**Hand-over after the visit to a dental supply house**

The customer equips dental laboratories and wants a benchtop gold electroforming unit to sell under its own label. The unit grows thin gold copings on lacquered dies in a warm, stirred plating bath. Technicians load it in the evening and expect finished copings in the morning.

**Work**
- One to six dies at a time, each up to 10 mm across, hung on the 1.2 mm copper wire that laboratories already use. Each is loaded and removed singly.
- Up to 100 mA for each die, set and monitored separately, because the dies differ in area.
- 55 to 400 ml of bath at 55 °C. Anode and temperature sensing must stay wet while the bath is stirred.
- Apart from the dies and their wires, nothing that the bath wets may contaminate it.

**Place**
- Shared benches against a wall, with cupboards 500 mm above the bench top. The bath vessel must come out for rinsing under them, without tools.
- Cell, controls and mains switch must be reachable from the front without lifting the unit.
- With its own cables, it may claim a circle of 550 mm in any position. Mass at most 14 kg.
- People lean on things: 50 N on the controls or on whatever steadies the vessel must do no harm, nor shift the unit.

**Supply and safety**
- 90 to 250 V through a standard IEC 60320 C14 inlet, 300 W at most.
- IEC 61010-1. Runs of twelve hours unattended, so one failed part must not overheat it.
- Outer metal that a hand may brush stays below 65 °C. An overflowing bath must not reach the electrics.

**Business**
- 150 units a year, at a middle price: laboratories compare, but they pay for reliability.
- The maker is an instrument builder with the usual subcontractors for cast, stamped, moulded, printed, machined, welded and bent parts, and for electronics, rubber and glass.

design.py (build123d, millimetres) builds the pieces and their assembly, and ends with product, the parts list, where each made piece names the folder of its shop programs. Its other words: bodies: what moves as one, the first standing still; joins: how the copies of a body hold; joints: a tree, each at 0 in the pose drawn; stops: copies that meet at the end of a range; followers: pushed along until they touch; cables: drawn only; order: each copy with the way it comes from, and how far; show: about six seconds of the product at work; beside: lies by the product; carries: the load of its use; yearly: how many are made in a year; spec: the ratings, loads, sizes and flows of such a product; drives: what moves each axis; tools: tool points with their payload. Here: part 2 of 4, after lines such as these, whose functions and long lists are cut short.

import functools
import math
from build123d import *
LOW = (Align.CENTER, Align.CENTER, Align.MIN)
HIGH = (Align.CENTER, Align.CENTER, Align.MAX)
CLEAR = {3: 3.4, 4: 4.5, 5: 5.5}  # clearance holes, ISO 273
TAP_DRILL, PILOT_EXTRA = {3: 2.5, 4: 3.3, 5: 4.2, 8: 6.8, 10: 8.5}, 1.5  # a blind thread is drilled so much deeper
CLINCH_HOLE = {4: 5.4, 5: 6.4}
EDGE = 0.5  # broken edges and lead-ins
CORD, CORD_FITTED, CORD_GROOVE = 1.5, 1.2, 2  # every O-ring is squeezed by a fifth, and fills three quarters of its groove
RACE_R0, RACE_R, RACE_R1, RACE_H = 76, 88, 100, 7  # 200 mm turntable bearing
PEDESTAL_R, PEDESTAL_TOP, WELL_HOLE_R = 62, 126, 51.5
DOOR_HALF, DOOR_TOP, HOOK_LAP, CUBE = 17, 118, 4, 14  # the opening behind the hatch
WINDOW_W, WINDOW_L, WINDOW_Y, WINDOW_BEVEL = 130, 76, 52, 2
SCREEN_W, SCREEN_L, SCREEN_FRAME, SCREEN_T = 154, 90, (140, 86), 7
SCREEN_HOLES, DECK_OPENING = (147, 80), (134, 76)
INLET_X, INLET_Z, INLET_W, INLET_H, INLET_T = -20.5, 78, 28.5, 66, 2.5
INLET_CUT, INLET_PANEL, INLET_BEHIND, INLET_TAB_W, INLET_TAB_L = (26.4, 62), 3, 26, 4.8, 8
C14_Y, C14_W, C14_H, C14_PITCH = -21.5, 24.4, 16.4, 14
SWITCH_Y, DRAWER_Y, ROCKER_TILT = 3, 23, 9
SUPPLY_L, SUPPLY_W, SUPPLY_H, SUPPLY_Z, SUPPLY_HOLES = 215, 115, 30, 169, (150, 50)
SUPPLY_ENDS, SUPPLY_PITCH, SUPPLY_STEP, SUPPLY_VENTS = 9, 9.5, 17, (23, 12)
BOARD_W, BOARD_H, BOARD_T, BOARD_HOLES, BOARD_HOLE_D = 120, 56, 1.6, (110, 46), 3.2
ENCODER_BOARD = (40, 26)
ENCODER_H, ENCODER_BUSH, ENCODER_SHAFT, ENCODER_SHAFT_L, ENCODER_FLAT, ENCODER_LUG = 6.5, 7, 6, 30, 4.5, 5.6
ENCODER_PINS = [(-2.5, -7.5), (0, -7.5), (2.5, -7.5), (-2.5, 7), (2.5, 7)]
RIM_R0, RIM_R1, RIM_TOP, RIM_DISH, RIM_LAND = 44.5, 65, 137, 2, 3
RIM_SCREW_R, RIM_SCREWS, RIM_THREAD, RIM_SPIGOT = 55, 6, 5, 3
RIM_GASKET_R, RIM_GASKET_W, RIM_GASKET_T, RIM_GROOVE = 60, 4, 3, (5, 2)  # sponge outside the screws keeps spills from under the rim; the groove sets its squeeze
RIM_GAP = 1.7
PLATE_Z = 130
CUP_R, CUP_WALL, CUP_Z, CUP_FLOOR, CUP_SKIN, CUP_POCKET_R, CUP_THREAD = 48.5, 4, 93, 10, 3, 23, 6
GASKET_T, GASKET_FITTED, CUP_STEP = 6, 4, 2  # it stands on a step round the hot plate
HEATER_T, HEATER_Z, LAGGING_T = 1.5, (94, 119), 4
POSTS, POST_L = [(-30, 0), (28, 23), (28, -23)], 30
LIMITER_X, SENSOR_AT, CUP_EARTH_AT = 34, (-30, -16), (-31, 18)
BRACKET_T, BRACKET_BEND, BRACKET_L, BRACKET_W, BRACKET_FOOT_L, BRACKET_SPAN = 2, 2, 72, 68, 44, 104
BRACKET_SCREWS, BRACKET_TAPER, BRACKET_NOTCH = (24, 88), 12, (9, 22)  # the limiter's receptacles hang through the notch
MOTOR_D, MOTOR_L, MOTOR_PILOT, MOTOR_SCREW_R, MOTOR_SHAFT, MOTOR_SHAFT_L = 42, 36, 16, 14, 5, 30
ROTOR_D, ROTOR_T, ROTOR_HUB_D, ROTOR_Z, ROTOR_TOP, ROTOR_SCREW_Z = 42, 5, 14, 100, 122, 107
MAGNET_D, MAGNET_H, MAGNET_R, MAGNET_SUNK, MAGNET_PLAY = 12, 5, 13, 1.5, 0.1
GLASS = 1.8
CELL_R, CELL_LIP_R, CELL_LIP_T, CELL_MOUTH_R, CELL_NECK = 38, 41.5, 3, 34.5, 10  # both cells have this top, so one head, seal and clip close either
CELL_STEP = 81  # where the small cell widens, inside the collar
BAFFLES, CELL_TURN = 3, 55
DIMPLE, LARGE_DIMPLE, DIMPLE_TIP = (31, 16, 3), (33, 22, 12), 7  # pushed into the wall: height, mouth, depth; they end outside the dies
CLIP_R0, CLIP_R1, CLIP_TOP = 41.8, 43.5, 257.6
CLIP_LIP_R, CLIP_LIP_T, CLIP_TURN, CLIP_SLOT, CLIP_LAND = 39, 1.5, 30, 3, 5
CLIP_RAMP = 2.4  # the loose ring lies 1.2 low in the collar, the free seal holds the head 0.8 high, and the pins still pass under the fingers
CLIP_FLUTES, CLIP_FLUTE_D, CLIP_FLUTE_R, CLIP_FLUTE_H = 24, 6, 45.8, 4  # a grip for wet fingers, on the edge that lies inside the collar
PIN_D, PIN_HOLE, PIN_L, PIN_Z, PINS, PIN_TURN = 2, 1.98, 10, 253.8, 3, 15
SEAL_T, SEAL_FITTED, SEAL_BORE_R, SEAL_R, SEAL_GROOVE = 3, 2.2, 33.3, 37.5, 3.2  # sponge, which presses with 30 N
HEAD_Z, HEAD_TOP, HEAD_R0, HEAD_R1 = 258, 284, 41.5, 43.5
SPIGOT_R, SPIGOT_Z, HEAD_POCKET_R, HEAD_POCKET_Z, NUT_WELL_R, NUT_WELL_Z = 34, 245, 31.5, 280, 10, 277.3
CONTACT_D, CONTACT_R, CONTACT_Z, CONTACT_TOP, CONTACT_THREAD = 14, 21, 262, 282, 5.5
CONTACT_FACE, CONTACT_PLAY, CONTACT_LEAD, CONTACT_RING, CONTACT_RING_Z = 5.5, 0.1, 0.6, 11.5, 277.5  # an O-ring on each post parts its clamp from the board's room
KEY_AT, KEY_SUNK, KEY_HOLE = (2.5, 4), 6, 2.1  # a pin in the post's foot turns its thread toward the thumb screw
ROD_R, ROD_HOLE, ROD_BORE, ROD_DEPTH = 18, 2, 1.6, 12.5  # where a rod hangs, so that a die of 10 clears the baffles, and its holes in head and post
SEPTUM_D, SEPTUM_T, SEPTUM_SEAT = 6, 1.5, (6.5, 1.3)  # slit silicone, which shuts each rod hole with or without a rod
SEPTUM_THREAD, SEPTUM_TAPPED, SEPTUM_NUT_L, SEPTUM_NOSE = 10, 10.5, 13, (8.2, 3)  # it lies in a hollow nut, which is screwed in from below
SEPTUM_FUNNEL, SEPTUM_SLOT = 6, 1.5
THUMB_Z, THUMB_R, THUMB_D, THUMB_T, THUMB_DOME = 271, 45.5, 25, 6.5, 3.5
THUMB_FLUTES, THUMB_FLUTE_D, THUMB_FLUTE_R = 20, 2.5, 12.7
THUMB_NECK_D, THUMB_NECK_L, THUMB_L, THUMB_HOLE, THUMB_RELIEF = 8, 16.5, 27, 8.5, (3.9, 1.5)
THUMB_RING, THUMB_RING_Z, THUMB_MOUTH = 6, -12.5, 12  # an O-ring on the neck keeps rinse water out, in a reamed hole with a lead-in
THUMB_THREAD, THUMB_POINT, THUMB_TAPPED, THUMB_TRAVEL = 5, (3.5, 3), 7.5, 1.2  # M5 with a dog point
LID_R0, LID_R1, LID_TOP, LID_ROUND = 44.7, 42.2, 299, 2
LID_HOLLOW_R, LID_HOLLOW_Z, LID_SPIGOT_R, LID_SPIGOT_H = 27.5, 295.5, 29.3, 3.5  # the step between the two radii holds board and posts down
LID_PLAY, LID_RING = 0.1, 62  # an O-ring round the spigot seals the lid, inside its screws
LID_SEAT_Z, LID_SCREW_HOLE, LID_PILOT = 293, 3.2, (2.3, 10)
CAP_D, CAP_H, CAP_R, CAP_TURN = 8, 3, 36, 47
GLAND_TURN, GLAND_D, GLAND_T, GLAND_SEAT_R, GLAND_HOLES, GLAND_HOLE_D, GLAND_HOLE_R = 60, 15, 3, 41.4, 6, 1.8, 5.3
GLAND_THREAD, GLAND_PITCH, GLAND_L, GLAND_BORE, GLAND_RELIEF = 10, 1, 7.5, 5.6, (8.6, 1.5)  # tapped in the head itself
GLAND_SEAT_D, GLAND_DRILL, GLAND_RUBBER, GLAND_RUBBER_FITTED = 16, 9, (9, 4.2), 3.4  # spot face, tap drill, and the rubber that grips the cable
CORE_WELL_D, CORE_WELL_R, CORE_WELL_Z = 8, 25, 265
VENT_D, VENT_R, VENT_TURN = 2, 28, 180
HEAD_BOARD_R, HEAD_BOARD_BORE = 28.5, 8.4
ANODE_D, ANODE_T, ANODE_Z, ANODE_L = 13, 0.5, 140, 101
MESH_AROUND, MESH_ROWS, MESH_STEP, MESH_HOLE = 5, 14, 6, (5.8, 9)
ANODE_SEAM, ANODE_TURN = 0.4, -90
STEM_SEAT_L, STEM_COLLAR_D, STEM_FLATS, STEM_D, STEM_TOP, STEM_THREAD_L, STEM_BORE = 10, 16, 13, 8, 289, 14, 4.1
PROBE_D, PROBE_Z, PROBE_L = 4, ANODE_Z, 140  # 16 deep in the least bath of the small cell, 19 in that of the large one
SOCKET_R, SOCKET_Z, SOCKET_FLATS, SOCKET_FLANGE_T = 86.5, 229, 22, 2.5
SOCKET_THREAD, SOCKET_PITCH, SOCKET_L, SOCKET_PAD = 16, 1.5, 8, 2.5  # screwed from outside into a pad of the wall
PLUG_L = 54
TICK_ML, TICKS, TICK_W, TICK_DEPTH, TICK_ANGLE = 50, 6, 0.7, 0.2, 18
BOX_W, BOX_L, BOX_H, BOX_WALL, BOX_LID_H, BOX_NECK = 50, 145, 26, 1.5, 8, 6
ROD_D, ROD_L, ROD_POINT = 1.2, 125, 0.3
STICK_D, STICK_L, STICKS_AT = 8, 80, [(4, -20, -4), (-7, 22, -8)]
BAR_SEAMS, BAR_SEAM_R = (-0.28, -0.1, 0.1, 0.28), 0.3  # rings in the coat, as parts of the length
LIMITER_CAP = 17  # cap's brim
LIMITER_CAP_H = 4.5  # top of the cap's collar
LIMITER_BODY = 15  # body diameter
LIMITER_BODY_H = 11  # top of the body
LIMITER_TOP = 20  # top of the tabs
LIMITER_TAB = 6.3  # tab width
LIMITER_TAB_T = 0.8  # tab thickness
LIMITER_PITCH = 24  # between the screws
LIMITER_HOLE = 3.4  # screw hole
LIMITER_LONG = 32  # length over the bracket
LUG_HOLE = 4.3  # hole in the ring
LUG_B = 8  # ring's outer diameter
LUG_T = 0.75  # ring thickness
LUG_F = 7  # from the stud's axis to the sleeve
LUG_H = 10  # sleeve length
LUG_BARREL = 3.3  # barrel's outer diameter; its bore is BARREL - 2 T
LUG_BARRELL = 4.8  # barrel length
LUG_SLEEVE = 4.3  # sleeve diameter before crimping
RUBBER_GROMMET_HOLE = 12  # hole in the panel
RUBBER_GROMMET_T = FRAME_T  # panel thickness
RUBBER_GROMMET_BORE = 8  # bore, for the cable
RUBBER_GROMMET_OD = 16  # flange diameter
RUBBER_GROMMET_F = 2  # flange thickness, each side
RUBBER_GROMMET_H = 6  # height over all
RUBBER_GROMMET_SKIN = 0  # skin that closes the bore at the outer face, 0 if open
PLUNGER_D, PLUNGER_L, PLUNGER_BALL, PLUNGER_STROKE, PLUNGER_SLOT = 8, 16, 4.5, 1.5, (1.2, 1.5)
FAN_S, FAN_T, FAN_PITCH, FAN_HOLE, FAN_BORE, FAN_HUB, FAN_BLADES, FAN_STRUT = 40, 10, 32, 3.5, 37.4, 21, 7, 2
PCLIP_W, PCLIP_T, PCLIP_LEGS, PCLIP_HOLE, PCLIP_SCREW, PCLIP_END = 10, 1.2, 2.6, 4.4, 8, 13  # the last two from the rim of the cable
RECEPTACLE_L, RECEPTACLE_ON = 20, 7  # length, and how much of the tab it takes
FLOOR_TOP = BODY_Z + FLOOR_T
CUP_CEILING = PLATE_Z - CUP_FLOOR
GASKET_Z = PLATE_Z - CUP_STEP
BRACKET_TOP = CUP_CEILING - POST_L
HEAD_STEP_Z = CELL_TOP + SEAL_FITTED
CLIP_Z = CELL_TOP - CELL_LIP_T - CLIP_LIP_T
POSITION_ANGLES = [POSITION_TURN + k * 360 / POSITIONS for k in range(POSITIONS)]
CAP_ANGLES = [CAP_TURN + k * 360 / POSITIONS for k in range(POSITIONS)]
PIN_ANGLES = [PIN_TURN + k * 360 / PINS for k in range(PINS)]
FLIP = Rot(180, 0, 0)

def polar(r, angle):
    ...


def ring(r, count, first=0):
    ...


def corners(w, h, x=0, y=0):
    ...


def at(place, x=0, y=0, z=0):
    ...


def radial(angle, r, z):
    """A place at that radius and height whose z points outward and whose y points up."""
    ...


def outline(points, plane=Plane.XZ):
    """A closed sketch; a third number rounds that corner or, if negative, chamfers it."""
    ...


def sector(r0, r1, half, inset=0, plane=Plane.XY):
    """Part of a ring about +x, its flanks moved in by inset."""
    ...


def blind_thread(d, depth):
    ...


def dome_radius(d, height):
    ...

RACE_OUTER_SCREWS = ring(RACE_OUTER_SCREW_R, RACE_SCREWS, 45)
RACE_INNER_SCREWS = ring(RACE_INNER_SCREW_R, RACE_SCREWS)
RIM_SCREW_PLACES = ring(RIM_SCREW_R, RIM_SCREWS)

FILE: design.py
def make_encoder_board():
    with BuildPart() as board:
        with BuildSketch():
            RectangleRounded(*ENCODER_BOARD, 2)
            with Locations(*ENCODER_PINS):
                Circle(0.5, mode=Mode.SUBTRACT)
            with Locations((-ENCODER_LUG, 0), (ENCODER_LUG, 0)):
                SlotOverall(2.8, 1.5, rotation=90, mode=Mode.SUBTRACT)
        extrude(amount=BOARD_T)
    return board.part


# ---- Well and stirrer

RIM_SEAT_Z = GASKET_Z + GASKET_FITTED
RIM_SECTION = [(RIM_R0, RIM_TOP - RIM_DISH, -EDGE), (RIM_R1 - RIM_LAND, RIM_TOP), (RIM_R1, RIM_TOP, 1.5), (RIM_R1, PEDESTAL_TOP, -EDGE), (WELL_HOLE_R - 0.3, PEDESTAL_TOP),
               (WELL_HOLE_R - 0.3, PEDESTAL_TOP - RIM_SPIGOT, -0.3), (CUP_R + RIM_GAP, PEDESTAL_TOP - RIM_SPIGOT, -0.3), (CUP_R + RIM_GAP, RIM_SEAT_Z), (RIM_R0, RIM_SEAT_Z)]


def make_well_rim():
    with BuildPart() as rim:
        revolve(outline(RIM_SECTION), Axis.Z)
        with Locations(*[Pos(*p, PEDESTAL_TOP) * FLIP for p in RIM_SCREW_PLACES]):
            blind_thread(3, RIM_THREAD)
        with BuildSketch(Plane.XY.offset(PEDESTAL_TOP)):
            Circle(RIM_GASKET_R + RIM_GROOVE[0] / 2)
            Circle(RIM_GASKET_R - RIM_GROOVE[0] / 2, mode=Mode.SUBTRACT)
        extrude(amount=RIM_GROOVE[1], mode=Mode.SUBTRACT)
    return rim.part


def make_rim_gasket():
    with BuildPart() as gasket:
        with BuildSketch():
            Circle(RIM_GASKET_R + RIM_GASKET_W / 2)
            Circle(RIM_GASKET_R - RIM_GASKET_W / 2, mode=Mode.SUBTRACT)
        extrude(amount=RIM_GASKET_T)
    return gasket.part


def make_well_gasket():
    with BuildPart() as gasket:
        with BuildSketch():
            Circle(CUP_R)
            Circle(RIM_R0, mode=Mode.SUBTRACT)
        extrude(amount=GASKET_T)
    return gasket.part


CUP_SECTION = [(0, PLATE_Z), (RIM_R0, PLATE_Z, -EDGE), (RIM_R0, GASKET_Z), (CUP_R, GASKET_Z, -0.3), (CUP_R, CUP_Z, -1), (CUP_R - CUP_WALL, CUP_Z, -EDGE),
               (CUP_R - CUP_WALL, CUP_CEILING, 1), (CUP_POCKET_R, CUP_CEILING, -EDGE), (CUP_POCKET_R, PLATE_Z - CUP_SKIN, 1), (0, PLATE_Z - CUP_SKIN)]
LIMITER_SCREWS = [(LIMITER_X, -LIMITER_PITCH / 2), (LIMITER_X, LIMITER_PITCH / 2)]
CUP_THREADS = [(4, [*POSTS, SENSOR_AT, CUP_EARTH_AT]), (3, LIMITER_SCREWS)]


def make_heater_cup():
    """Its top is the floor of the well; the heater jacket is bonded round its skirt."""
    with BuildPart() as cup:
        revolve(outline(CUP_SECTION), Axis.Z)
        for thread, places in CUP_THREADS:
            with Locations(*[Pos(*p, CUP_CEILING) * FLIP for p in places]):
                blind_thread(thread, CUP_THREAD)
    return cup.part


MOTOR_SCREWS = ring(MOTOR_SCREW_R, 3)
BRACKET_HOLES = [(MOTOR_PILOT + 0.3, [(0, 0)]), (CLEAR[3], MOTOR_SCREWS), (CLEAR[4], POSTS)]


def make_motor_bracket():
    t, r, w, span = BRACKET_T, BRACKET_BEND, BRACKET_W / 2, BRACKET_SPAN / 2
    half = [(w, BRACKET_TOP, r + t), (w, FLOOR_TOP + t, r), (span, FLOOR_TOP + t), (span, FLOOR_TOP), (w - t, FLOOR_TOP, r + t), (w - t, BRACKET_TOP - t, r)]
    hat = half + [(-p[0], *p[1:]) for p in reversed(half)]
    taper = [(BRACKET_L / 2, BRACKET_TOP), (BRACKET_L / 2, BRACKET_TOP - BRACKET_TAPER), (BRACKET_FOOT_L / 2, FLOOR_TOP + BRACKET_TAPER), (BRACKET_FOOT_L / 2, FLOOR_TOP)]
    with BuildPart() as bracket:
        extrude(outline(hat, Plane.YZ), BRACKET_L / 2, both=True)
        extrude(outline(taper + [(-x, z) for x, z in reversed(taper)]), span, both=True, mode=Mode.INTERSECT)
        for size, places in BRACKET_HOLES:
            with Locations(*[(*p, BRACKET_TOP) for p in places]):
                Hole(size / 2, t)
        with Locations((BRACKET_L / 2, 0, BRACKET_TOP)):
            Box(*BRACKET_NOTCH, t, align=(Align.MAX, Align.CENTER, Align.MAX), mode=Mode.SUBTRACT)
        with Locations(*[(*p, FLOOR_TOP + t) for p in corners(*BRACKET_SCREWS)]):
            Hole(CLINCH_HOLE[4] / 2, t)
    return bracket.part


ROTOR_SECTION = [(MOTOR_SHAFT / 2, ROTOR_TOP), (ROTOR_D / 2, ROTOR_TOP, -EDGE), (ROTOR_D / 2, ROTOR_TOP - ROTOR_T, -EDGE), (ROTOR_HUB_D / 2, ROTOR_TOP - ROTOR_T, 1), (ROTOR_HUB_D / 2, ROTOR_Z, -EDGE), (MOTOR_SHAFT / 2, ROTOR_Z, -EDGE)]
MAGNETS = ring(MAGNET_R, 2)


def make_magnet_rotor():
    with BuildPart() as rotor:
        revolve(outline(ROTOR_SECTION), Axis.Z)
        with Locations(*[(*p, ROTOR_TOP) for p in MAGNETS]):
            Hole((MAGNET_D + MAGNET_PLAY) / 2, MAGNET_SUNK)
        with Locations(radial(90, ROTOR_HUB_D / 2, ROTOR_SCREW_Z)):
            Hole(1.5, ROTOR_HUB_D / 2)  # M3
    return rotor.part


# ---- Cell

CLIP_SECTION = [(CLIP_R0, CLIP_TOP, -EDGE), (CLIP_R1, CLIP_TOP, -0.3), (CLIP_R1, CLIP_Z, -1), (CLIP_LIP_R, CLIP_Z), (CLIP_LIP_R, CLIP_Z + CLIP_LIP_T), (CLIP_R0, CLIP_Z + CLIP_LIP_T)]
CLIP_SLOT_Z = PIN_Z + (PIN_D - CLIP_SLOT) / 2
CLIP_ENTRY = round(polar((CLIP_R0 + CLIP_R1) / 2, CLIP_TURN / 2)[1], 1)
CLIP_END = -CLIP_ENTRY - EDGE
CLIP_OVER = CLIP_TOP - CLIP_SLOT_Z + CLIP_SLOT
CLIP_PATH = [(CLIP_ENTRY, CLIP_OVER), (CLIP_ENTRY, 0), (CLIP_END, 0), (CLIP_END + CLIP_LAND, 0), (CLIP_ENTRY, CLIP_RAMP), (CLIP_ENTRY + CLIP_SLOT, CLIP_OVER)]  # a slot's middle: entry, floor, land, ramp and lead-in
CLIP_SLOT_ANGLES, CLIP_SLOT_DEPTH = [a + CLIP_TURN / 2 for a in PIN_ANGLES], 5


def make_closing_clip():
    """A bayonet ring, worked with the cell lifted out: its lip takes the flange of either cell, and three ramps of 8 degrees draw the pins of the head down with 0.8 N m."""
    entry, corner, end, land, crest, mouth = CLIP_PATH
    with BuildSketch() as slot:
        for start, stop in ((entry, corner), (corner, end), (land, crest), (crest, mouth)):
            SlotCenterPoint((Vector(start) + Vector(stop)) / 2, stop, CLIP_SLOT)
    with BuildPart() as clip:
        revolve(outline(CLIP_SECTION), Axis.Z)
        for angle in CLIP_SLOT_ANGLES:
            extrude(radial(angle, CLIP_R1, CLIP_SLOT_Z) * slot.sketch, CLIP_SLOT_DEPTH, dir=(*polar(-1, angle), 0), mode=Mode.SUBTRACT)
        with Locations(*[Pos(*p, CLIP_Z) * FLIP for p in ring(CLIP_FLUTE_R, CLIP_FLUTES)]):
            Hole(CLIP_FLUTE_D / 2, CLIP_FLUTE_H)
    return clip.part


def make_head_seal():
    with BuildPart() as seal:
        with BuildSketch():
            Circle(SEAL_R)
            Circle(SEAL_BORE_R, mode=Mode.SUBTRACT)
        extrude(amount=SEAL_T)
    return seal.part


STEM_HOLE_R, STEM_RING_R, STEM_RING_Z = STEM_D / 2 + 0.05, STEM_D / 2 + CORD_FITTED, SPIGOT_Z + CORD_GROOVE
LID_RING_R, LID_RING_Z = HEAD_POCKET_R - LID_PLAY + CORD_FITTED, HEAD_TOP - CORD_GROOVE
SEPTUM_Z = SPIGOT_Z + SEPTUM_NUT_L
HEAD_SECTION = [(STEM_HOLE_R, NUT_WELL_Z), (NUT_WELL_R, NUT_WELL_Z), (NUT_WELL_R, HEAD_POCKET_Z, -EDGE), (HEAD_POCKET_R, HEAD_POCKET_Z), (HEAD_POCKET_R, LID_RING_Z),
                (LID_RING_R, LID_RING_Z), (LID_RING_R, HEAD_TOP, -0.3), (HEAD_R1, HEAD_TOP), (HEAD_R0, HEAD_Z),
                (HEAD_R0, HEAD_STEP_Z, -EDGE), (SEAL_BORE_R, HEAD_STEP_Z), (SEAL_BORE_R, HEAD_STEP_Z - SEAL_GROOVE), (SPIGOT_R, HEAD_STEP_Z - SEAL_GROOVE), (SPIGOT_R, SPIGOT_Z, -1.5),
                (STEM_RING_R, SPIGOT_Z, -0.3), (STEM_RING_R, STEM_RING_Z), (STEM_HOLE_R, STEM_RING_Z)]
CONTACT_PLACES = [Rot(0, 0, a) * Pos(CONTACT_R, 0, CONTACT_Z) for a in POSITION_ANGLES]
KEYS, KEY_DEPTH = [at(place, *KEY_AT)[:2] for place in CONTACT_PLACES], PIN_L - KEY_SUNK + EDGE
CONTACTS = [polar(CONTACT_R, a) for a in POSITION_ANGLES]
RODS = [polar(ROD_R, a) for a in POSITION_ANGLES]
CAPS = [polar(CAP_R, a) for a in CAP_ANGLES]
PIN_R = CLIP_R1 - 0.2 - PIN_L


def make_head_body():
    with BuildPart() as head:
        revolve(outline(HEAD_SECTION), Axis.Z)
        with Locations(*[(*p, HEAD_POCKET_Z) for p in CONTACTS]):
            CounterSinkHole(CONTACT_D / 2, CONTACT_D / 2 + CONTACT_LEAD, HEAD_POCKET_Z - CONTACT_Z, 90)
        with Locations(*[(*p, CONTACT_Z) for p in KEYS]):
            Hole(KEY_HOLE / 2, KEY_DEPTH)
        with Locations(*[Pos(*p, SPIGOT_Z) * FLIP for p in RODS]):  # M10
            CounterBoreHole(ROD_HOLE / 2, TAP_DRILL[SEPTUM_THREAD] / 2, SEPTUM_NUT_L, CONTACT_Z - SPIGOT_Z)
            Hole(SEPTUM_THREAD / 2, SEPTUM_TAPPED)
        with Locations(*[radial(a, HEAD_R1, THUMB_Z) for a in POSITION_ANGLES]):
            CounterSinkHole(THUMB_HOLE / 2, THUMB_MOUTH / 2, HEAD_R1 - CONTACT_R, 90)
        with Locations(*[(*p, HEAD_TOP) for p in CAPS]):
            Hole(LID_PILOT[0] / 2, LID_PILOT[1])
        with Locations((*polar(CORE_WELL_R, GLAND_TURN), HEAD_TOP)):
            Hole(CORE_WELL_D / 2, HEAD_TOP - CORE_WELL_Z)
        with Locations(radial(GLAND_TURN, GLAND_SEAT_R, THUMB_Z)):
            Cylinder(GLAND_SEAT_D / 2, GLAND_T, align=LOW, mode=Mode.SUBTRACT)
            CounterBoreHole(GLAND_BORE / 2, GLAND_DRILL / 2, GLAND_L + GLAND_RUBBER_FITTED, GLAND_SEAT_R - CORE_WELL_R)
            Hole(GLAND_THREAD / 2, GLAND_L)
        with Locations(*[radial(a, HEAD_R0, PIN_Z) for a in PIN_ANGLES]):
            Hole(PIN_HOLE / 2, HEAD_R0 - PIN_R)
        with Locations(Pos(*polar(VENT_R, VENT_TURN), SPIGOT_Z) * FLIP):  # vent for the anode gas
            Hole(VENT_D / 2, HEAD_Z - SPIGOT_Z)
        with Locations(radial(VENT_TURN, HEAD_R0, PIN_Z)):
            Hole(VENT_D / 2, HEAD_R0 - VENT_R)
    return head.part


LID_SECTION = [(0, LID_TOP), (LID_R1, LID_TOP, LID_ROUND), (LID_R0, HEAD_TOP, 1), (HEAD_POCKET_R - LID_PLAY, HEAD_TOP), (HEAD_POCKET_R - LID_PLAY, HEAD_TOP - LID_SPIGOT_H, -EDGE),
               (LID_SPIGOT_R, HEAD_TOP - LID_SPIGOT_H), (LID_SPIGOT_R, CONTACT_TOP + BOARD_T), (LID_HOLLOW_R, CONTACT_TOP + BOARD_T), (LID_HOLLOW_R, LID_HOLLOW_Z, 1), (0, LID_HOLLOW_Z)]


def make_head_lid():
    with BuildPart() as lid:
        revolve(outline(LID_SECTION), Axis.Z)
        with Locations(*[(*p, LID_TOP) for p in CAPS]):
            CounterBoreHole(LID_SCREW_HOLE / 2, CAP_D / 2, LID_TOP - LID_SEAT_Z, LID_TOP - HEAD_TOP)
    return lid.part


CAP_SECTION = [(0, CAP_H), (CAP_D / 2 + 0.04, CAP_H), (CAP_D / 2 + 0.04, 0, -EDGE), (0, 0)]


def make_position_cap():
    """Covers a lid screw, and names a position by its colour."""
    with BuildPart() as cap:
        revolve(outline(CAP_SECTION), Axis.Z)
    return cap.part


CONTACT_H = CONTACT_TOP - CONTACT_Z
CONTACT_SKIN, CONTACT_ROOT, CONTACT_GROOVE_Z = (CONTACT_D - CONTACT_PLAY) / 2, CONTACT_D / 2 - CORD_FITTED, CONTACT_RING_Z - CONTACT_Z - CORD_GROOVE / 2
CONTACT_SECTION = [(0, CONTACT_H), (CONTACT_SKIN, CONTACT_H, -EDGE), (CONTACT_SKIN, CONTACT_GROOVE_Z + CORD_GROOVE), (CONTACT_ROOT, CONTACT_GROOVE_Z + CORD_GROOVE),
                   (CONTACT_ROOT, CONTACT_GROOVE_Z), (CONTACT_SKIN, CONTACT_GROOVE_Z), (CONTACT_SKIN, 0, -EDGE), (0, 0)]
ROD_X, ANVIL_X, CLAMP_AXIS_Z = ROD_R - CONTACT_R, THUMB_R - THUMB_L - THUMB_TRAVEL - CONTACT_R, THUMB_Z - CONTACT_Z


def make_contact_post():
    """The thumb screw squeezes the rod against the flat floor of the cross hole."""
    with BuildPart() as post:
        revolve(outline(CONTACT_SECTION), Axis.Z)
        with Locations((0, 0, CONTACT_H)):
            blind_thread(3, CONTACT_THREAD)
        with Locations(Pos(ROD_X, 0) * FLIP):
            CounterSinkHole(ROD_BORE / 2, ROD_BORE / 2 + EDGE, ROD_DEPTH, 90)
        with Locations(Pos(*KEY_AT) * FLIP):
            Hole(PIN_D / 2, KEY_SUNK)
        with Locations(radial(0, CONTACT_FACE, CLAMP_AXIS_Z)):
            Cylinder(THUMB_HOLE / 2, CONTACT_SKIN, align=LOW, mode=Mode.SUBTRACT)  # spot face
            CounterBoreHole(TAP_DRILL[THUMB_THREAD] / 2, THUMB_THREAD / 2, THUMB_TAPPED, CONTACT_FACE - ANVIL_X)
    return post.part


SEPTUM_THREAD_L = SEPTUM_NUT_L - SEPTUM_NOSE[1]
SEPTUM_NUT_SECTION = [(0, SEPTUM_NUT_L), (SEPTUM_NOSE[0] / 2, SEPTUM_NUT_L, -0.2), (SEPTUM_NOSE[0] / 2, SEPTUM_THREAD_L), (SEPTUM_THREAD / 2, SEPTUM_THREAD_L - 1),
                      (SEPTUM_THREAD / 2, 0, -1), (0, 0)]


def make_septum_nut():
    """Brings its septum out with it, by a screwdriver and with the head shut. Its nose stops on the floor of the hole, and its funnel leads the rod in."""
    with BuildPart() as nut:
        revolve(outline(SEPTUM_NUT_SECTION), Axis.Z)
        with Locations((0, 0, SEPTUM_NUT_L)):
            Hole(SEPTUM_SEAT[0] / 2, SEPTUM_SEAT[1])
        with Locations(FLIP):
            CounterSinkHole(ROD_HOLE / 2, SEPTUM_FUNNEL / 2, SEPTUM_NUT_L, 90)
        Box(2 * SEPTUM_THREAD, SEPTUM_SLOT, SEPTUM_SLOT, align=LOW, mode=Mode.SUBTRACT)
    return nut.part


THUMB_THREAD_Z = (THUMB_POINT[1] - THUMB_L, -THUMB_NECK_L - THUMB_RELIEF[1])
THUMB_ROOT, THUMB_GROOVE_Z = THUMB_HOLE / 2 - CORD_FITTED, THUMB_RING_Z - CORD_GROOVE / 2
THUMB_SECTION = [(0, THUMB_T + THUMB_DOME), (THUMB_D / 2, THUMB_T + THUMB_DOME), (THUMB_D / 2, 0, -EDGE), (THUMB_NECK_D / 2, 0), (THUMB_NECK_D / 2, THUMB_GROOVE_Z + CORD_GROOVE),
                 (THUMB_ROOT, THUMB_GROOVE_Z + CORD_GROOVE), (THUMB_ROOT, THUMB_GROOVE_Z), (THUMB_NECK_D / 2, THUMB_GROOVE_Z), (THUMB_NECK_D / 2, -THUMB_NECK_L, -0.3),
                 (THUMB_RELIEF[0] / 2, -THUMB_NECK_L), (THUMB_RELIEF[0] / 2, THUMB_THREAD_Z[1]), (THUMB_THREAD / 2, THUMB_THREAD_Z[1]), (THUMB_THREAD / 2, THUMB_THREAD_Z[0]),
                 (THUMB_POINT[0] / 2, THUMB_THREAD_Z[0] - EDGE), (THUMB_POINT[0] / 2, -THUMB_L, -0.3), (0, -THUMB_L)]


def make_thumb_screw():
    crown = dome_radius(THUMB_D, THUMB_DOME)
    with BuildPart() as screw:
        revolve(outline(THUMB_SECTION), Axis.Z)
        with Locations((0, 0, THUMB_T + THUMB_DOME - crown)):
            Sphere(crown, mode=Mode.INTERSECT)
        with Locations(*ring(THUMB_FLUTE_R, THUMB_FLUTES)):
            Hole(THUMB_FLUTE_D / 2)
    return screw.part


GLAND_SECTION = [(GLAND_BORE / 2, GLAND_T, -EDGE), (GLAND_D / 2, GLAND_T, -EDGE), (GLAND_D / 2, 0), (GLAND_RELIEF[0] / 2, 0), (GLAND_RELIEF[0] / 2, -GLAND_RELIEF[1]),
                 (GLAND_THREAD / 2, -GLAND_RELIEF[1]), (GLAND_THREAD / 2, -GLAND_L, -0.7), (GLAND_BORE / 2, -GLAND_L)]
GLAND_HOLE_DEPTH = 2


def make_gland():
    """Screwed in with a pin spanner, it squeezes a rubber sleeve into the cable's jacket, which seals it and takes a pull."""
    with BuildPart() as gland:
        revolve(outline(GLAND_SECTION), Axis.Z)
        with Locations(*[(*p, GLAND_T) for p in ring(GLAND_HOLE_R, GLAND_HOLES)]):
            Hole(GLAND_HOLE_D / 2, GLAND_HOLE_DEPTH)
    return gland.part


ANODE_TOP = ANODE_Z + ANODE_L
STEM_SEAT_R, ANODE_SCREW_Z = ANODE_D / 2 - ANODE_T - 0.03, ANODE_TOP - STEM_SEAT_L / 2
STEM_SECTION = [(STEM_BORE / 2, STEM_TOP), (STEM_D / 2, STEM_TOP, -0.8), (STEM_D / 2, SPIGOT_Z), (STEM_COLLAR_D / 2, SPIGOT_Z, -0.3), (STEM_COLLAR_D / 2, ANODE_TOP, -0.3),
                (STEM_SEAT_R, ANODE_TOP), (STEM_SEAT_R, ANODE_TOP - STEM_SEAT_L, -EDGE), (STEM_BORE / 2, ANODE_TOP - STEM_SEAT_L)]


def make_anode_stem():
    """The anode slips on from below and takes one screw, so it is changed with the head shut."""
    with BuildPart() as stem:
        revolve(outline(STEM_SECTION), Axis.Z)
        Box(2 * STEM_COLLAR_D, STEM_FLATS, STEM_TOP, align=LOW, mode=Mode.INTERSECT)  # for a spanner
        with Locations(radial(ANODE_TURN + 180, STEM_SEAT_R, ANODE_SCREW_Z)):
            Hole(1.5, STEM_SEAT_R)  # M3
    return stem.part


def make_head_board():
    with BuildPart() as board:
        with BuildSketch():
            Circle(HEAD_BOARD_R)
            with Locations(polar(CORE_WELL_R, GLAND_TURN)):
                Circle(CORE_WELL_D / 2 + 1, mode=Mode.SUBTRACT)
            Circle(HEAD_BOARD_BORE / 2, mode=Mode.SUBTRACT)
            with Locations(*CONTACTS):
                Circle(BOARD_HOLE_D / 2, mode=Mode.SUBTRACT)
        extrude(amount=BOARD_T)
    return board.part


def make_contact_rod():
    with BuildPart() as rod:
        Cylinder(ROD_D / 2, ROD_L, rotation=(90, 0, 0))
        chamfer(rod.edges().filter_by(GeomType.CIRCLE), ROD_POINT)  # parts the septum's slit without cutting it
    return rod.part


# ---- Bought units


def make_race_inner():
    with BuildPart() as race:
        revolve(outline([(RACE_R0, 0), (RACE_R - 0.1, 0), (RACE_R - 0.1, RACE_H), (RACE_R0, RACE_H)]), Axis.Z)
        with Locations(*RACE_INNER_SCREWS):
            Hole(2)
    return race.part


def make_race_outer():
    with BuildPart() as race:
        revolve(outline([(RACE_R, 0), (RACE_R1, 0), (RACE_R1, RACE_H), (RACE_R, RACE_H)]), Axis.Z)
        with Locations(*[Pos(*p) * FLIP for p in RACE_OUTER_SCREWS]):
            CounterSinkHole(CLEAR[4] / 2, 4.5, counter_sink_angle=90)
    return race.part


SUPPLY_TERMINAL_X = SUPPLY_L / 2 - SUPPLY_STEP / 2
SUPPLY_TERMINAL_Y = [3 - SUPPLY_W / 2 + (k + 0.5) * SUPPLY_PITCH for k in range(SUPPLY_ENDS)]  # three plus, three minus, earth, N, L


def make_supply():
    middle = SUPPLY_TERMINAL_Y[SUPPLY_ENDS // 2]
    with BuildPart() as supply:
        with Locations((-SUPPLY_STEP / 2, 0, 0)):
            Box(SUPPLY_L - SUPPLY_STEP, SUPPLY_W, SUPPLY_H, align=LOW)
        Box(SUPPLY_L, SUPPLY_W, 1.5, align=LOW)
        with Locations((SUPPLY_TERMINAL_X - 1, middle, 0)):
            Box(SUPPLY_STEP - 2, SUPPLY_ENDS * SUPPLY_PITCH + 1.5, SUPPLY_H - 13, align=LOW)
            with GridLocations(0, SUPPLY_PITCH, 1, SUPPLY_ENDS + 1):
                Box(SUPPLY_STEP - 2, 1.5, SUPPLY_H - 5, align=LOW)
        with Locations(*[(SUPPLY_TERMINAL_X, y, SUPPLY_H - 13) for y in SUPPLY_TERMINAL_Y]):
            Cylinder(3.3, 2.5, align=LOW)  # terminal screws
        with Locations((-SUPPLY_STEP / 2, 0, SUPPLY_H)):
            with GridLocations(8, 8, *SUPPLY_VENTS):
                Box(4.5, 4.5, 2, mode=Mode.SUBTRACT)
        with GridLocations(*SUPPLY_HOLES, 2, 2):
            Cylinder(2, 5, align=LOW, mode=Mode.SUBTRACT)
    return supply.part


INLET_TABS = {"live": (-5, SWITCH_Y), "neutral": (5, SWITCH_Y), "earth": (0, C14_Y - 2)}  # live and neutral lie behind fuses and switch

def make_inlet():
    w, h = C14_W / 2, C14_H / 2
    with BuildPart() as inlet:
        with BuildSketch():
            RectangleRounded(INLET_W, INLET_H, 3)
        extrude(amount=INLET_T)
        fillet(inlet.edges().group_by(Axis.Z)[-1], 0.8)
        with BuildSketch():
            RectangleRounded(INLET_CUT[0] - 0.4, INLET_CUT[1] - 0.4, 2)
        extrude(amount=-INLET_BEHIND)
        extrude(outline([(-w, C14_Y - h, -5), (w, C14_Y - h, -5), (w, C14_Y + h), (-w, C14_Y + h)], Plane.XY.offset(INLET_T)), -16.5, mode=Mode.SUBTRACT)
        with Locations(*[(x, C14_Y + y, INLET_T - 17) for x, y in ((-C14_PITCH / 2, 2), (C14_PITCH / 2, 2), (0, -2))]):
            Box(2, 4, 15.5, align=LOW)
        with Locations((0, SWITCH_Y, INLET_T)):
            Box(23, 19, 2, align=LOW)  # the switch's frame
            Box(19.4, 15.4, 18, mode=Mode.SUBTRACT)
        with BuildSketch(Plane.XY.offset(INLET_T)):  # fuse drawer
            with Locations((0, DRAWER_Y)):
                Rectangle(25, 16)
                Rectangle(24, 15, mode=Mode.SUBTRACT)
            with Locations((0, DRAWER_Y - 7)):
                Rectangle(13, 3)
        extrude(amount=-1.5, mode=Mode.SUBTRACT)
        with Locations(*[(*p, -INLET_BEHIND) for p in INLET_TABS.values()]):
            Box(0.8, INLET_TAB_W, INLET_TAB_L, align=HIGH)
        for side in (-1, 1):  # snaps that spring out behind the panel
            x = side * INLET_CUT[0] / 2
            extrude(outline([(x - side * EDGE, -INLET_PANEL - 0.1), (x + side * 0.7, -INLET_PANEL - 0.1), (x - side * EDGE, -INLET_PANEL - 7)]), 6, both=True)
    return inlet.part


def make_rocker():
    with BuildPart() as rocker:
        extrude(outline([(-7.2, 4.5), (0, 3), (7.2, 4.5), (6.6, -3), (-6.6, -3)], Plane.YZ), 9.5, both=True)
    return rocker.part


SCREEN_PLUG = (-40, 28, -8)


def make_screen_module():
    with BuildPart() as module:
        Box(SCREEN_W, SCREEN_L, BOARD_T, align=LOW)
        Box(*SCREEN_FRAME, SCREEN_T, align=LOW)
        with Locations((0, 0, SCREEN_T)):
            Box(WINDOW_W + 2, WINDOW_L + 2, 2, align=HIGH, mode=Mode.SUBTRACT)
        with GridLocations(*SCREEN_HOLES, 2, 2):
            Hole(BOARD_HOLE_D / 2)
        with Locations(SCREEN_PLUG[:2]):
            Box(33, 9, -SCREEN_PLUG[2], align=HIGH)  # box header, 2 x 10
        with Locations((15, 5), (45, 5)):
            Box(16, 16, 2, align=HIGH)  # controller and memory
    return module.part


def make_screen_glass():
    with BuildPart() as glass:
        Box(WINDOW_W + 2, WINDOW_L + 2, 2, align=HIGH)
    return glass.part


def make_encoder_body():
    with BuildPart() as body:
        Box(11.2, 13.2, ENCODER_H, align=HIGH)
        with Locations(*[(s * ENCODER_LUG, 0, 0) for s in (-1, 1)]):
            Box(0.6, 2.1, ENCODER_H + 3, align=HIGH)  # lugs through the board
        for x, y in ENCODER_PINS:
            with Locations((x, y - math.copysign(1.3, y), 1.5 - ENCODER_H)):
                Box(0.8, 3, 0.4)
            with Locations((x, y, 1.7 - ENCODER_H)):
                Box(0.8, 0.4, 5.2, align=HIGH)
        Cylinder(ENCODER_BUSH / 2, 7, align=LOW)
        with Locations((0, 0, 7)):
            Hole(2.55, 10)
    return body.part


def make_encoder_shaft():
    r = ENCODER_SHAFT / 2 - 0.02
    with BuildPart() as shaft:
        revolve(outline([(0, -2.4), (2.5, -2.4), (2.5, 7.5), (r, 7.5), (r, ENCODER_SHAFT_L, -EDGE), (0, ENCODER_SHAFT_L)]), Axis.Z)
        with Locations((0, ENCODER_FLAT - ENCODER_SHAFT / 2, ENCODER_SHAFT_L)):
            Box(ENCODER_SHAFT, ENCODER_SHAFT, 12, align=(Align.CENTER, Align.MIN, Align.MAX), mode=Mode.SUBTRACT)
    return shaft.part


MOTOR_PLUG = (-MOTOR_D / 2 - 5, 0, 8 - MOTOR_L)


def make_motor_stator():
    with BuildPart() as motor:
        revolve(outline([(0, -MOTOR_L), (MOTOR_D / 2, -MOTOR_L, 2), (MOTOR_D / 2, 0, -EDGE), (MOTOR_PILOT / 2, 0), (MOTOR_PILOT / 2, 2, -EDGE), (0, 2)]), Axis.Z)
        with Locations((0, 0, 2)):
            Hole(MOTOR_SHAFT / 2, MOTOR_L - 4)
        with Locations(*MOTOR_SCREWS):
            Hole(1.5, 6)
        with Locations(MOTOR_PLUG):
            Box(8, 14, 6, align=(Align.MIN, Align.CENTER, Align.CENTER))  # keyed socket
    return motor.part


def make_motor_shaft():
    with BuildPart() as shaft:
        revolve(outline([(0, 7 - MOTOR_L), (MOTOR_SHAFT / 2 - 0.01, 7 - MOTOR_L), (MOTOR_SHAFT / 2 - 0.01, MOTOR_SHAFT_L, -EDGE), (0, MOTOR_SHAFT_L)]), Axis.Z)
        with Locations((0, MOTOR_SHAFT / 2 - 0.5, MOTOR_SHAFT_L)):
            Box(MOTOR_SHAFT, MOTOR_SHAFT, 16, align=(Align.CENTER, Align.MIN, Align.MAX), mode=Mode.SUBTRACT)
    return shaft.part


def make_sleeve(r, thickness, height):
    with BuildPart() as sleeve:
        Cylinder(r + thickness, height, align=LOW)
        Hole(r)
    return sleeve.part


HEATER_LEADS = [(*polar(CUP_R + HEATER_T / 2, a), HEATER_Z[0] - 6) for a in (32, -32)]


def make_heater():
    with BuildPart() as heater:
        with Locations((0, 0, HEATER_Z[0])):
            add(make_sleeve(CUP_R, HEATER_T, HEATER_Z[1] - HEATER_Z[0]))
        with Locations(*HEATER_LEADS):
            Cylinder(HEATER_T / 2 - 0.1, 7, align=LOW)
    return heater.part


def make_limiter_body():
    with BuildPart() as body:
        with Locations((0, 0, 0.6)):
            Cylinder(LIMITER_BODY / 2 - 0.5, LIMITER_BODY_H - 0.6, align=(Align.CENTER, Align.CENTER, Align.MIN))
        with Locations((0, 0, LIMITER_CAP_H)):
            Cylinder(LIMITER_BODY / 2, LIMITER_BODY_H - LIMITER_CAP_H, align=(Align.CENTER, Align.CENTER, Align.MIN))
        fillet(body.edges().group_by(Axis.Z)[-1], 0.4)
        with Locations((0, 0, LIMITER_BODY_H)):
            Box(1.6, LIMITER_BODY - 2, 3, align=(Align.CENTER, Align.CENTER, Align.CENTER))  # the rib between the tabs
    return body.part


def make_limiter_cap():
    with BuildPart() as cap:
        Cylinder(LIMITER_CAP / 2, 1.5, align=(Align.CENTER, Align.CENTER, Align.MIN))
        fillet(cap.edges().group_by(Axis.Z)[0], 0.5)
        Cylinder(LIMITER_BODY / 2 - 0.1, LIMITER_CAP_H, align=(Align.CENTER, Align.CENTER, Align.MIN))  # the collar, crimped on the body
        with Locations((0, 0, 0.6)):
            Cylinder(LIMITER_BODY / 2 - 0.5, LIMITER_CAP_H, align=(Align.CENTER, Align.CENTER, Align.MIN), mode=Mode.SUBTRACT)
    return cap.part


def make_limiter_bracket():
    a, b, c = LIMITER_CAP / 2 + 0.1, LIMITER_CAP / 2 + 0.3, LIMITER_LONG / 2
    with BuildPart() as bracket:
        with BuildSketch(Plane.XZ):  # seen from the side: the ring lies on the brim, the ears step down to the surface
            with BuildLine():
                Polyline((-c, 0.1), (-b, 0.1), (-a, 1.5), (a, 1.5), (b, 0.1), (c, 0.1), (c, 0.7), (b + 0.45, 0.7), (a + 0.45, 2.1), (-a - 0.45, 2.1), (-b - 0.45, 0.7), (-c, 0.7), close=True)
            make_face()
        extrude(amount=15, both=True)
        with BuildSketch():
            with BuildSketch(mode=Mode.PRIVATE) as rounds:
                Circle(LIMITER_CAP / 2 + 1.6)
                with Locations((-LIMITER_PITCH / 2, 0), (LIMITER_PITCH / 2, 0)):
                    Circle((LIMITER_LONG - LIMITER_PITCH) / 2)
            make_hull(rounds.sketch.edges())
            Circle(LIMITER_BODY / 2 + 0.1, mode=Mode.SUBTRACT)
            with Locations((-LIMITER_PITCH / 2, 0), (LIMITER_PITCH / 2, 0)):
                Circle(LIMITER_HOLE / 2, mode=Mode.SUBTRACT)
        extrude(amount=5, mode=Mode.INTERSECT)
    return bracket.part


def make_limiter_tabs():
    with BuildPart() as tabs:
        for s in (-1, 1):
            with Locations((s * 3.9, 0, LIMITER_BODY_H + LIMITER_TAB_T / 2)):
                Box(5, LIMITER_TAB, LIMITER_TAB_T)
            with Locations((s * 3.4, 0, LIMITER_BODY_H)):
                Cylinder(1.5, 1.5, align=(Align.CENTER, Align.CENTER, Align.MIN))  # rivet
            with Locations((s * (6.4 - LIMITER_TAB_T / 2), 0, LIMITER_BODY_H)):
                Box(LIMITER_TAB_T, LIMITER_TAB, LIMITER_TOP - LIMITER_BODY_H, align=(Align.CENTER, Align.CENTER, Align.MIN))
            with Locations(Location((s * 6, 0, LIMITER_TOP - 4), (0, 90, 0))):
                Cylinder(0.9, 3, mode=Mode.SUBTRACT)  # the receptacle snaps in this hole
        chamfer(tabs.edges().group_by(Axis.Z)[-1].filter_by(Axis.X), 1)
    return tabs.part


SENSOR_L = 12


def make_plate_sensor():
    with BuildPart() as sensor:
        with BuildSketch():
            RegularPolygon(3.5, 6, major_radius=False)
        extrude(amount=4)
        Cylinder(2, SENSOR_L, align=LOW)
        Cylinder(2, CUP_THREAD - 1, align=HIGH)
    return sensor.part


def make_post(flats, length, stud):
    """A hexagon standoff with an M4 thread below and an M4 stud on top."""
    with BuildPart() as post:
        with BuildSketch():
            RegularPolygon(flats / 2, 6, major_radius=False)
        extrude(amount=length)
        Cylinder(2, length + stud, align=LOW)
        Cylinder(2, 10, align=LOW, mode=Mode.SUBTRACT)
    return post.part


def make_cube():
    with BuildPart() as cube:
        Box(CUBE, CUBE, CUBE)
        with Locations(Location(), Rot(0, 90, 0)):
            Hole(2)
    return cube.part


def make_socket():
    r = SOCKET_THREAD / 2
    corner = SOCKET_FLATS / math.sqrt(3)
    with BuildPart() as socket:
        with BuildSketch():
            RegularPolygon(SOCKET_FLATS / 2, 6, major_radius=False)
        extrude(amount=SOCKET_FLANGE_T)
        revolve(outline([(0, 0), (corner + EDGE, 0), (corner + EDGE, SOCKET_FLANGE_T - 1.2), (SOCKET_FLATS / 2 - 0.2, SOCKET_FLANGE_T), (0, SOCKET_FLANGE_T)]), Axis.Z, mode=Mode.INTERSECT)
        revolve(outline([(0, -SOCKET_L - 5), (6.5, -SOCKET_L - 5), (6.5, -SOCKET_L), (r, -SOCKET_L, -1), (r, 3.5), (7, 3.5), (7, 9, -EDGE), (0, 9)]), Axis.Z)
    return socket.part


def make_plug():
    with BuildPart() as plug:
        revolve(outline([(7, 3.6), (10, 3.6, -EDGE), (10, 11, 1), (7.8, 12), (7.6, 33), (8.8, 35, 2), (8.6, 44, 12), (5, PLUG_L, 1), (0, PLUG_L), (0, 9), (7, 9)]), Axis.Z)
        with Locations(*[(*p, 4.5) for p in ring(10.4, 24)]):
            Cylinder(0.8, 5.5, align=LOW, mode=Mode.SUBTRACT)  # grip of the coupling ring
        with Locations(*[(0, 0, 22 + 2.5 * k) for k in range(4)]):
            Torus(8, 0.7, mode=Mode.SUBTRACT)  # rings on the neck
        with Locations(*[(*p, 37) for p in ring(9.2, 12)]):
            Cylinder(1.2, PLUG_L - 37, align=LOW, mode=Mode.SUBTRACT)  # flutes of the cable nut
    return plug.part


def make_coupling(size, male, foot=None):
    """One half of a keyed, latching wire-to-wire connector, along y; foot: the place of its screw."""
    width, length, height = size
    with BuildPart() as half:
        Box(width, length / 2, height, align=(Align.CENTER, Align.MIN if male else Align.MAX, Align.MIN))
        with Locations((0, 0, height / 2)):
            Box(width - 2, 8, height - 2, align=(Align.CENTER, Align.MAX, Align.CENTER), mode=Mode.ADD if male else Mode.SUBTRACT)
        if male:
            extrude(outline([(6, height), (6, height + 2.5), (-7, height + 2.5), (-5, height + 0.4), (-4, height + 0.4), (-4, height + 1.3), (3, height + 1.3), (3, height)], Plane.YZ), 2, both=True)
        else:
            extrude(outline([(0, height), (-3.9, height + 1), (-3.9, height)], Plane.YZ), 1.5, both=True)
        with Locations((width / 2 - 1, 0, height - 1)):  # the key, which lets the plug in one way only
            Box(1.5, 8, 1.5, align=(Align.MAX, Align.MAX, Align.MAX), mode=Mode.SUBTRACT if male else Mode.ADD)
        if foot:
            with Locations(foot):
                Box(PCLIP_W, PCLIP_W, PCLIP_LEGS, align=LOW)
                Hole(PCLIP_HOLE / 2)
    return half.part


def make_receptacle(tab):
    """An insulated push-on receptacle for a tab of that width, whose tip is at the origin."""
    with BuildPart() as receptacle:
        with Locations((0, 0, -RECEPTACLE_ON)):
            Box(LIMITER_TAB_T + 2.4, tab + 2.2, RECEPTACLE_ON + 2, align=LOW)
            Box(LIMITER_TAB_T, tab, RECEPTACLE_ON, align=LOW, mode=Mode.SUBTRACT)
        with Locations((0, 0, 2)):
            Cylinder(2.4, RECEPTACLE_L - RECEPTACLE_ON - 2, align=LOW)
    return receptacle.part


def make_p_clip(d):
    """The cable runs along y, and the screw is at +x."""
    r = d / 2 + PCLIP_T
    with BuildPart() as clip:
        with BuildSketch(Plane.XZ):
            Rectangle(d / 2 + PCLIP_END, PCLIP_LEGS, align=(Align.MIN, Align.MIN))
            with Locations((0, r)):
                Circle(r)
                Circle(d / 2, mode=Mode.SUBTRACT)
        extrude(amount=PCLIP_W / 2, both=True)
        fillet(clip.edges().filter_by(Axis.Z).group_by(Axis.X)[-1], 0.4 * PCLIP_W)
        with Locations((d / 2 + PCLIP_SCREW, 0)):
            Hole(PCLIP_HOLE / 2)
    return clip.part


def make_fan_frame():
    """Its outlet face, with the struts, lies on z = 0."""
    reach = (FAN_BORE + 1 - FAN_HUB) / 2 + 1
    with BuildPart() as frame:
        with BuildSketch():
            RectangleRounded(FAN_S, FAN_S, 3.4)
            Circle(FAN_BORE / 2, mode=Mode.SUBTRACT)
            with GridLocations(FAN_PITCH, FAN_PITCH, 2, 2):
                Circle(FAN_HOLE / 2, mode=Mode.SUBTRACT)
        extrude(amount=FAN_T)
        with BuildSketch():
            Circle(FAN_HUB / 2)
            with PolarLocations(FAN_HUB / 2 - 1 + reach / 2, 3, -90):
                Rectangle(reach, 3.8)
        extrude(amount=FAN_STRUT)
    return frame.part


def make_fan_rotor():
    low, high = FAN_STRUT + 0.4, FAN_T - 0.5
    tall, tip = high - low - 0.8, FAN_BORE / 2 - 0.012 * FAN_S - 0.1
    with BuildPart() as blade:
        for r, lean in ((FAN_HUB / 2 - 0.6, 48), (tip + 2, 28)):
            c, s = math.cos(math.radians(lean)), math.sin(math.radians(lean))
            half = tall / s / 2 * 0.94
            with BuildSketch(Plane((r, 0, (low + high) / 2), (0, c, s), (1, 0, 0))):
                with BuildLine():
                    ThreePointArc((-half, 0), (0, half * 0.14 + 0.5 + FAN_S / 150), (half, 0))
                    ThreePointArc((half, 0), (0, half * 0.14), (-half, 0))
                make_face()
        loft()
        with Locations((0, 0, (low + high) / 2)):
            Cylinder(tip, high - low, mode=Mode.INTERSECT)
    with BuildPart() as rotor:
        with Locations((0, 0, (low + high) / 2)):
            Cylinder(FAN_HUB / 2, high - low)
        fillet(rotor.edges().group_by(Axis.Z)[-1], FAN_HUB * 0.04)
        for k in range(FAN_BLADES):
            add(blade.part.rotate(Axis.Z, 360 / FAN_BLADES * k))
    return rotor.part


def make_plunger_body():
    r = PLUNGER_BALL / 2
    with BuildPart() as body:
        revolve(outline([(0, -PLUNGER_L), (PLUNGER_D / 2, -PLUNGER_L, -0.6), (PLUNGER_D / 2, 0, -0.6), (r - 0.05, 0), (r + 0.05, -0.3), (r + 0.05, -0.6 * PLUNGER_L), (0, -0.6 * PLUNGER_L)]), Axis.Z)
        with Locations((0, 0, -PLUNGER_L)):
            Box(2 * PLUNGER_D, *PLUNGER_SLOT, align=LOW, mode=Mode.SUBTRACT)
    return body.part


def make_plunger_ball():
    with BuildPart() as ball:
        with Locations((0, 0, PLUNGER_STROKE - PLUNGER_BALL / 2)):
            Sphere(PLUNGER_BALL / 2)
    return ball.part


def make_septum():
    with BuildPart() as septum:
        Cylinder(SEPTUM_D / 2, SEPTUM_T, align=LOW)
        Box(SEPTUM_D / 2, 0.05, SEPTUM_T, align=LOW, mode=Mode.SUBTRACT)  # the slit
    return septum.part


MESH = [(column * 180 / MESH_AROUND, MESH_STEP * (row + 1.2)) for row in range(MESH_ROWS) for column in range(1, 2 * MESH_AROUND) if (row + column) % 2]  # angle from the seam, height


def make_anode():
    """Titanium mesh, rolled to a tube and then platinised by the anode maker."""
    w, h = MESH_HOLE
    with BuildPart() as anode:
        with BuildSketch():
            Circle(ANODE_D / 2)
            Circle(ANODE_D / 2 - ANODE_T, mode=Mode.SUBTRACT)
            Rectangle(ANODE_D, ANODE_SEAM, align=(Align.MIN, Align.CENTER), mode=Mode.SUBTRACT)
        extrude(amount=ANODE_L)
        with BuildSketch(*[Plane(radial(angle, ANODE_D / 3, z)) for angle, z in MESH]):
            Polygon((w / 2, 0), (0, h / 2), (-w / 2, 0), (0, -h / 2), align=None)
        extrude(amount=ANODE_D / 4, mode=Mode.SUBTRACT)
        with Locations(radial(180, ANODE_D / 2, ANODE_SCREW_Z - ANODE_Z)):
            Hole(CLEAR[3] / 2, ANODE_D / 2)
    return anode.part


def make_probe():
    with BuildPart() as probe:
        revolve(outline([(0, 0), (PROBE_D / 2, 0, 1.5), (PROBE_D / 2, PROBE_L), (0, PROBE_L)]), Axis.Z)
    return probe.part


def make_dimple(mouth, depth, glass=0):
    """The hollow of a dimple in a wall at z = 0, or the hollow with the glass round it."""
    with BuildPart() as dimple:
        revolve(outline([(0, -depth - glass), (DIMPLE_TIP / 2 + glass / 2, -depth - glass, 1.5 + glass), (mouth / 2 + 2 * glass, 1), (0, 1)]), Axis.Z)
    return dimple.part


def make_cell(foot, height, dimple, rib=None):
    """A plating glass with a ground flange and a thick neck. Its dimples and ribs break the vortex."""
    g, rise = GLASS, (CELL_R - foot) / 2
    outer = [(foot, CELL_STEP - rise, 5), (CELL_R, CELL_STEP + rise, 5)] if rise else []
    inner = [(CELL_R - g, CELL_STEP + rise + 1, 3), (foot - g, CELL_STEP - rise + 1, 6)] if rise else []
    top = [(CELL_R, height - CELL_LIP_T, 0.8), (CELL_LIP_R, height - CELL_LIP_T, 1), (CELL_LIP_R, height, 1), (CELL_MOUTH_R, height, 0.5), (CELL_MOUTH_R, height - CELL_NECK), (CELL_R - g, height - CELL_NECK - 1)]
    angles = [k * 360 / BAFFLES for k in range(BAFFLES)]
    with BuildPart() as cell:
        add([radial(a, foot, dimple[0]) * make_dimple(*dimple[1:], g) for a in angles])
        Cylinder(foot - g / 4, height, align=LOW, mode=Mode.INTERSECT)
        revolve(outline([(0, 0), (foot, 0, 4), *outer, *top, *inner, (foot - g, g, 2.5), (0, g)]), Axis.Z)
        if rib:
            middle, length, depth = rib
            with BuildSketch(*[Plane(radial(a, foot - g / 2, middle)) for a in angles]):
                SlotOverall(length, 4 + depth, rotation=90)
            extrude(amount=-depth - g / 2, taper=25)
        add([radial(a, foot, dimple[0]) * make_dimple(*dimple[1:]) for a in angles], mode=Mode.SUBTRACT)
    return cell.part


def make_beaker(foot, mouth, lip, height, step=0):
    """A flared glass to measure and rinse in, not a cell; it widens from foot to mouth at step, and has a tick every 50 ml."""
    g = GLASS
    outer = [(foot, step - 4, 6), (mouth, step + 4, 6)] if step else []
    inner = [(mouth - g, step + 5, 6), (foot - g, step - 3, 6)] if step else []
    rim = [(mouth, height - 9, 10), (lip + 0.4, height - 1.5, 1), (lip - 1.6, height + 0.4, 1), (mouth - g, height - 8, 10)]
    narrow, wide = (math.pi * (r - g) ** 2 / 1000 for r in (foot, mouth))  # ml a mm
    with BuildPart() as beaker:
        revolve(outline([(0, 0), (foot, 0, 4), *outer, *rim, *inner, (foot - g, g, 2.5), (0, g)]), Axis.Z)
        for ml in range(TICK_ML, TICK_ML * TICKS + 1, TICK_ML):
            r, z = (foot, g + ml / narrow) if ml < narrow * step else (mouth, g + step + (ml - narrow * step) / wide)
            extrude(sector(r - TICK_DEPTH, r + 1, TICK_ANGLE / 2, 0, Plane.XY.offset(z)), TICK_W, mode=Mode.SUBTRACT)
    return beaker.part


def make_stir_bar(d, length):
    with BuildPart() as bar:
        revolve(outline([(-length / 2, 0), (length / 2, 0), (length / 2, d / 2, d / 2 - EDGE), (-length / 2, d / 2, d / 2 - EDGE)]), Axis.X)
        with Locations(*[Location((part * length, 0, 0), (0, 90, 0)) for part in BAR_SEAMS]):
            Torus(d / 2, BAR_SEAM_R, mode=Mode.SUBTRACT)
    return bar.part


def make_counter_magnet():
    with BuildPart() as stick:
        Cylinder(STICK_D / 2, STICK_L, rotation=(90, 0, 0))
        fillet(stick.edges().filter_by(GeomType.CIRCLE), 1)
    return stick.part


def make_tray(height, lid=False):
    """The box has a neck, and the lid a rebate that goes over it."""
    with BuildPart() as tray:
        Box(BOX_W, BOX_L, height, align=LOW)
        fillet(tray.edges().filter_by(Axis.Z), 2)
        with Locations((0, 0, BOX_WALL)):
            Box(BOX_W - 2 * BOX_WALL, BOX_L - 2 * BOX_WALL, height, align=LOW, mode=Mode.SUBTRACT)
        with BuildSketch(Plane.XY.offset(height)):
            if not lid:
                Rectangle(2 * BOX_W, 2 * BOX_L)
            RectangleRounded(BOX_W - BOX_WALL, BOX_L - BOX_WALL, 1, mode=Mode.ADD if lid else Mode.SUBTRACT)
        extrude(amount=-BOX_NECK, mode=Mode.SUBTRACT)
    return tray.part


def make_lug_terminal():
    with BuildPart() as terminal:
        with BuildSketch():
            Circle(LUG_B / 2)
            with Locations((LUG_F / 2 - 0.1, 0)):
                Rectangle(LUG_F - 0.2, 0.85 * LUG_BARREL)  # the neck, which runs into the barrel
            Circle(LUG_HOLE / 2, mode=Mode.SUBTRACT)
        extrude(amount=LUG_T)
        with BuildSketch(Plane.YZ.offset(LUG_F - 0.8)):
            with Locations((0, LUG_BARREL / 2)):
                Circle(LUG_BARREL / 2)
                Circle(LUG_BARREL / 2 - LUG_T, mode=Mode.SUBTRACT)
        extrude(amount=LUG_BARRELL)
    return terminal.part


def make_lug_sleeve():
    with BuildPart() as sleeve:
        with BuildSketch(Plane.YZ.offset(LUG_F)):
            with Locations((0, LUG_BARREL / 2)):
                Circle(LUG_SLEEVE / 2)
                Circle(LUG_BARREL / 2 + 0.03, mode=Mode.SUBTRACT)
        extrude(amount=LUG_H)
        fillet(sleeve.edges().filter_by(GeomType.CIRCLE).group_by(Axis.X)[-1].sort_by(SortBy.RADIUS)[-1], 0.2)
    return sleeve.part


def make_rubber_grommet_grommet():
    with BuildPart() as grommet:
        with Locations((0, 0, RUBBER_GROMMET_F / 2), (0, 0, -RUBBER_GROMMET_T - RUBBER_GROMMET_F / 2)):
            Cylinder(RUBBER_GROMMET_OD / 2, RUBBER_GROMMET_F)
        fillet(grommet.edges(), 0.4 * RUBBER_GROMMET_F)
        with Locations((0, 0, -RUBBER_GROMMET_T / 2)):
            Cylinder(RUBBER_GROMMET_HOLE / 2, RUBBER_GROMMET_T)  # the groove that the panel sits in
        with Locations((0, 0, RUBBER_GROMMET_F - RUBBER_GROMMET_SKIN)):
            Cylinder(RUBBER_GROMMET_BORE / 2, RUBBER_GROMMET_H - RUBBER_GROMMET_SKIN, align=(Align.CENTER, Align.CENTER, Align.MAX), mode=Mode.SUBTRACT)
        rims = grommet.edges().filter_by(GeomType.CIRCLE).filter_by(lambda e: abs(e.radius - RUBBER_GROMMET_BORE / 2) < 0.01).sort_by(Axis.Z)
        fillet(rims[:1] if RUBBER_GROMMET_SKIN else rims, 0.2 * RUBBER_GROMMET_F)
    return grommet.part


# ---- Standard parts


def make_screw(d, length, head, socket):
    """head: the half section of the head, from the shank round to the axis."""
    with BuildPart() as screw:
        revolve(outline([(0, -length), (d / 2, -length, -0.12 * d), *head]), Axis.Z)
        with BuildSketch(Plane.XY.offset(head[-1][1])):
            RegularPolygon(socket / 2, 6, major_radius=False)
        extrude(amount=-0.35 * d, mode=Mode.SUBTRACT)
    return screw.part


def make_button_screw(d, length):  # ISO 7380
    return make_screw(d, length, [(d / 2, 0), (0.95 * d, 0), (0.95 * d, 0.3 * d, 0.25 * d), (0.39 * d, 0.55 * d), (0, 0.55 * d)], {3: 2, 4: 2.5}[d])


def make_cap_screw(d, length):  # ISO 4762
    return make_screw(d, length, [(d / 2, 0), (0.85 * d, 0), (0.85 * d, d, -0.4), (0, d)], 0.8 * d)


def make_sunk_screw(d, length):  # ISO 10642
    return make_screw(d, length, [(d / 2, -0.62 * d), (1.12 * d, 0), (0, 0)], 2.5)


def make_set_screw(d, length):  # ISO 4026
    return make_screw(d, length, [(d / 2, 0), (0, 0)], d / 2)


def make_tapping_screw(d, length):
    return make_screw(d, length, [(d / 2, 0), (2.75, 0), (2.75, 2.4, 1), (0, 2.4)], 2)


def make_nut(d, flats, height):
    with BuildPart() as nut:
        with BuildSketch():
            RegularPolygon(flats / 2, 6, major_radius=False)
            Circle(d / 2, mode=Mode.SUBTRACT)
        extrude(amount=height)
    return nut.part
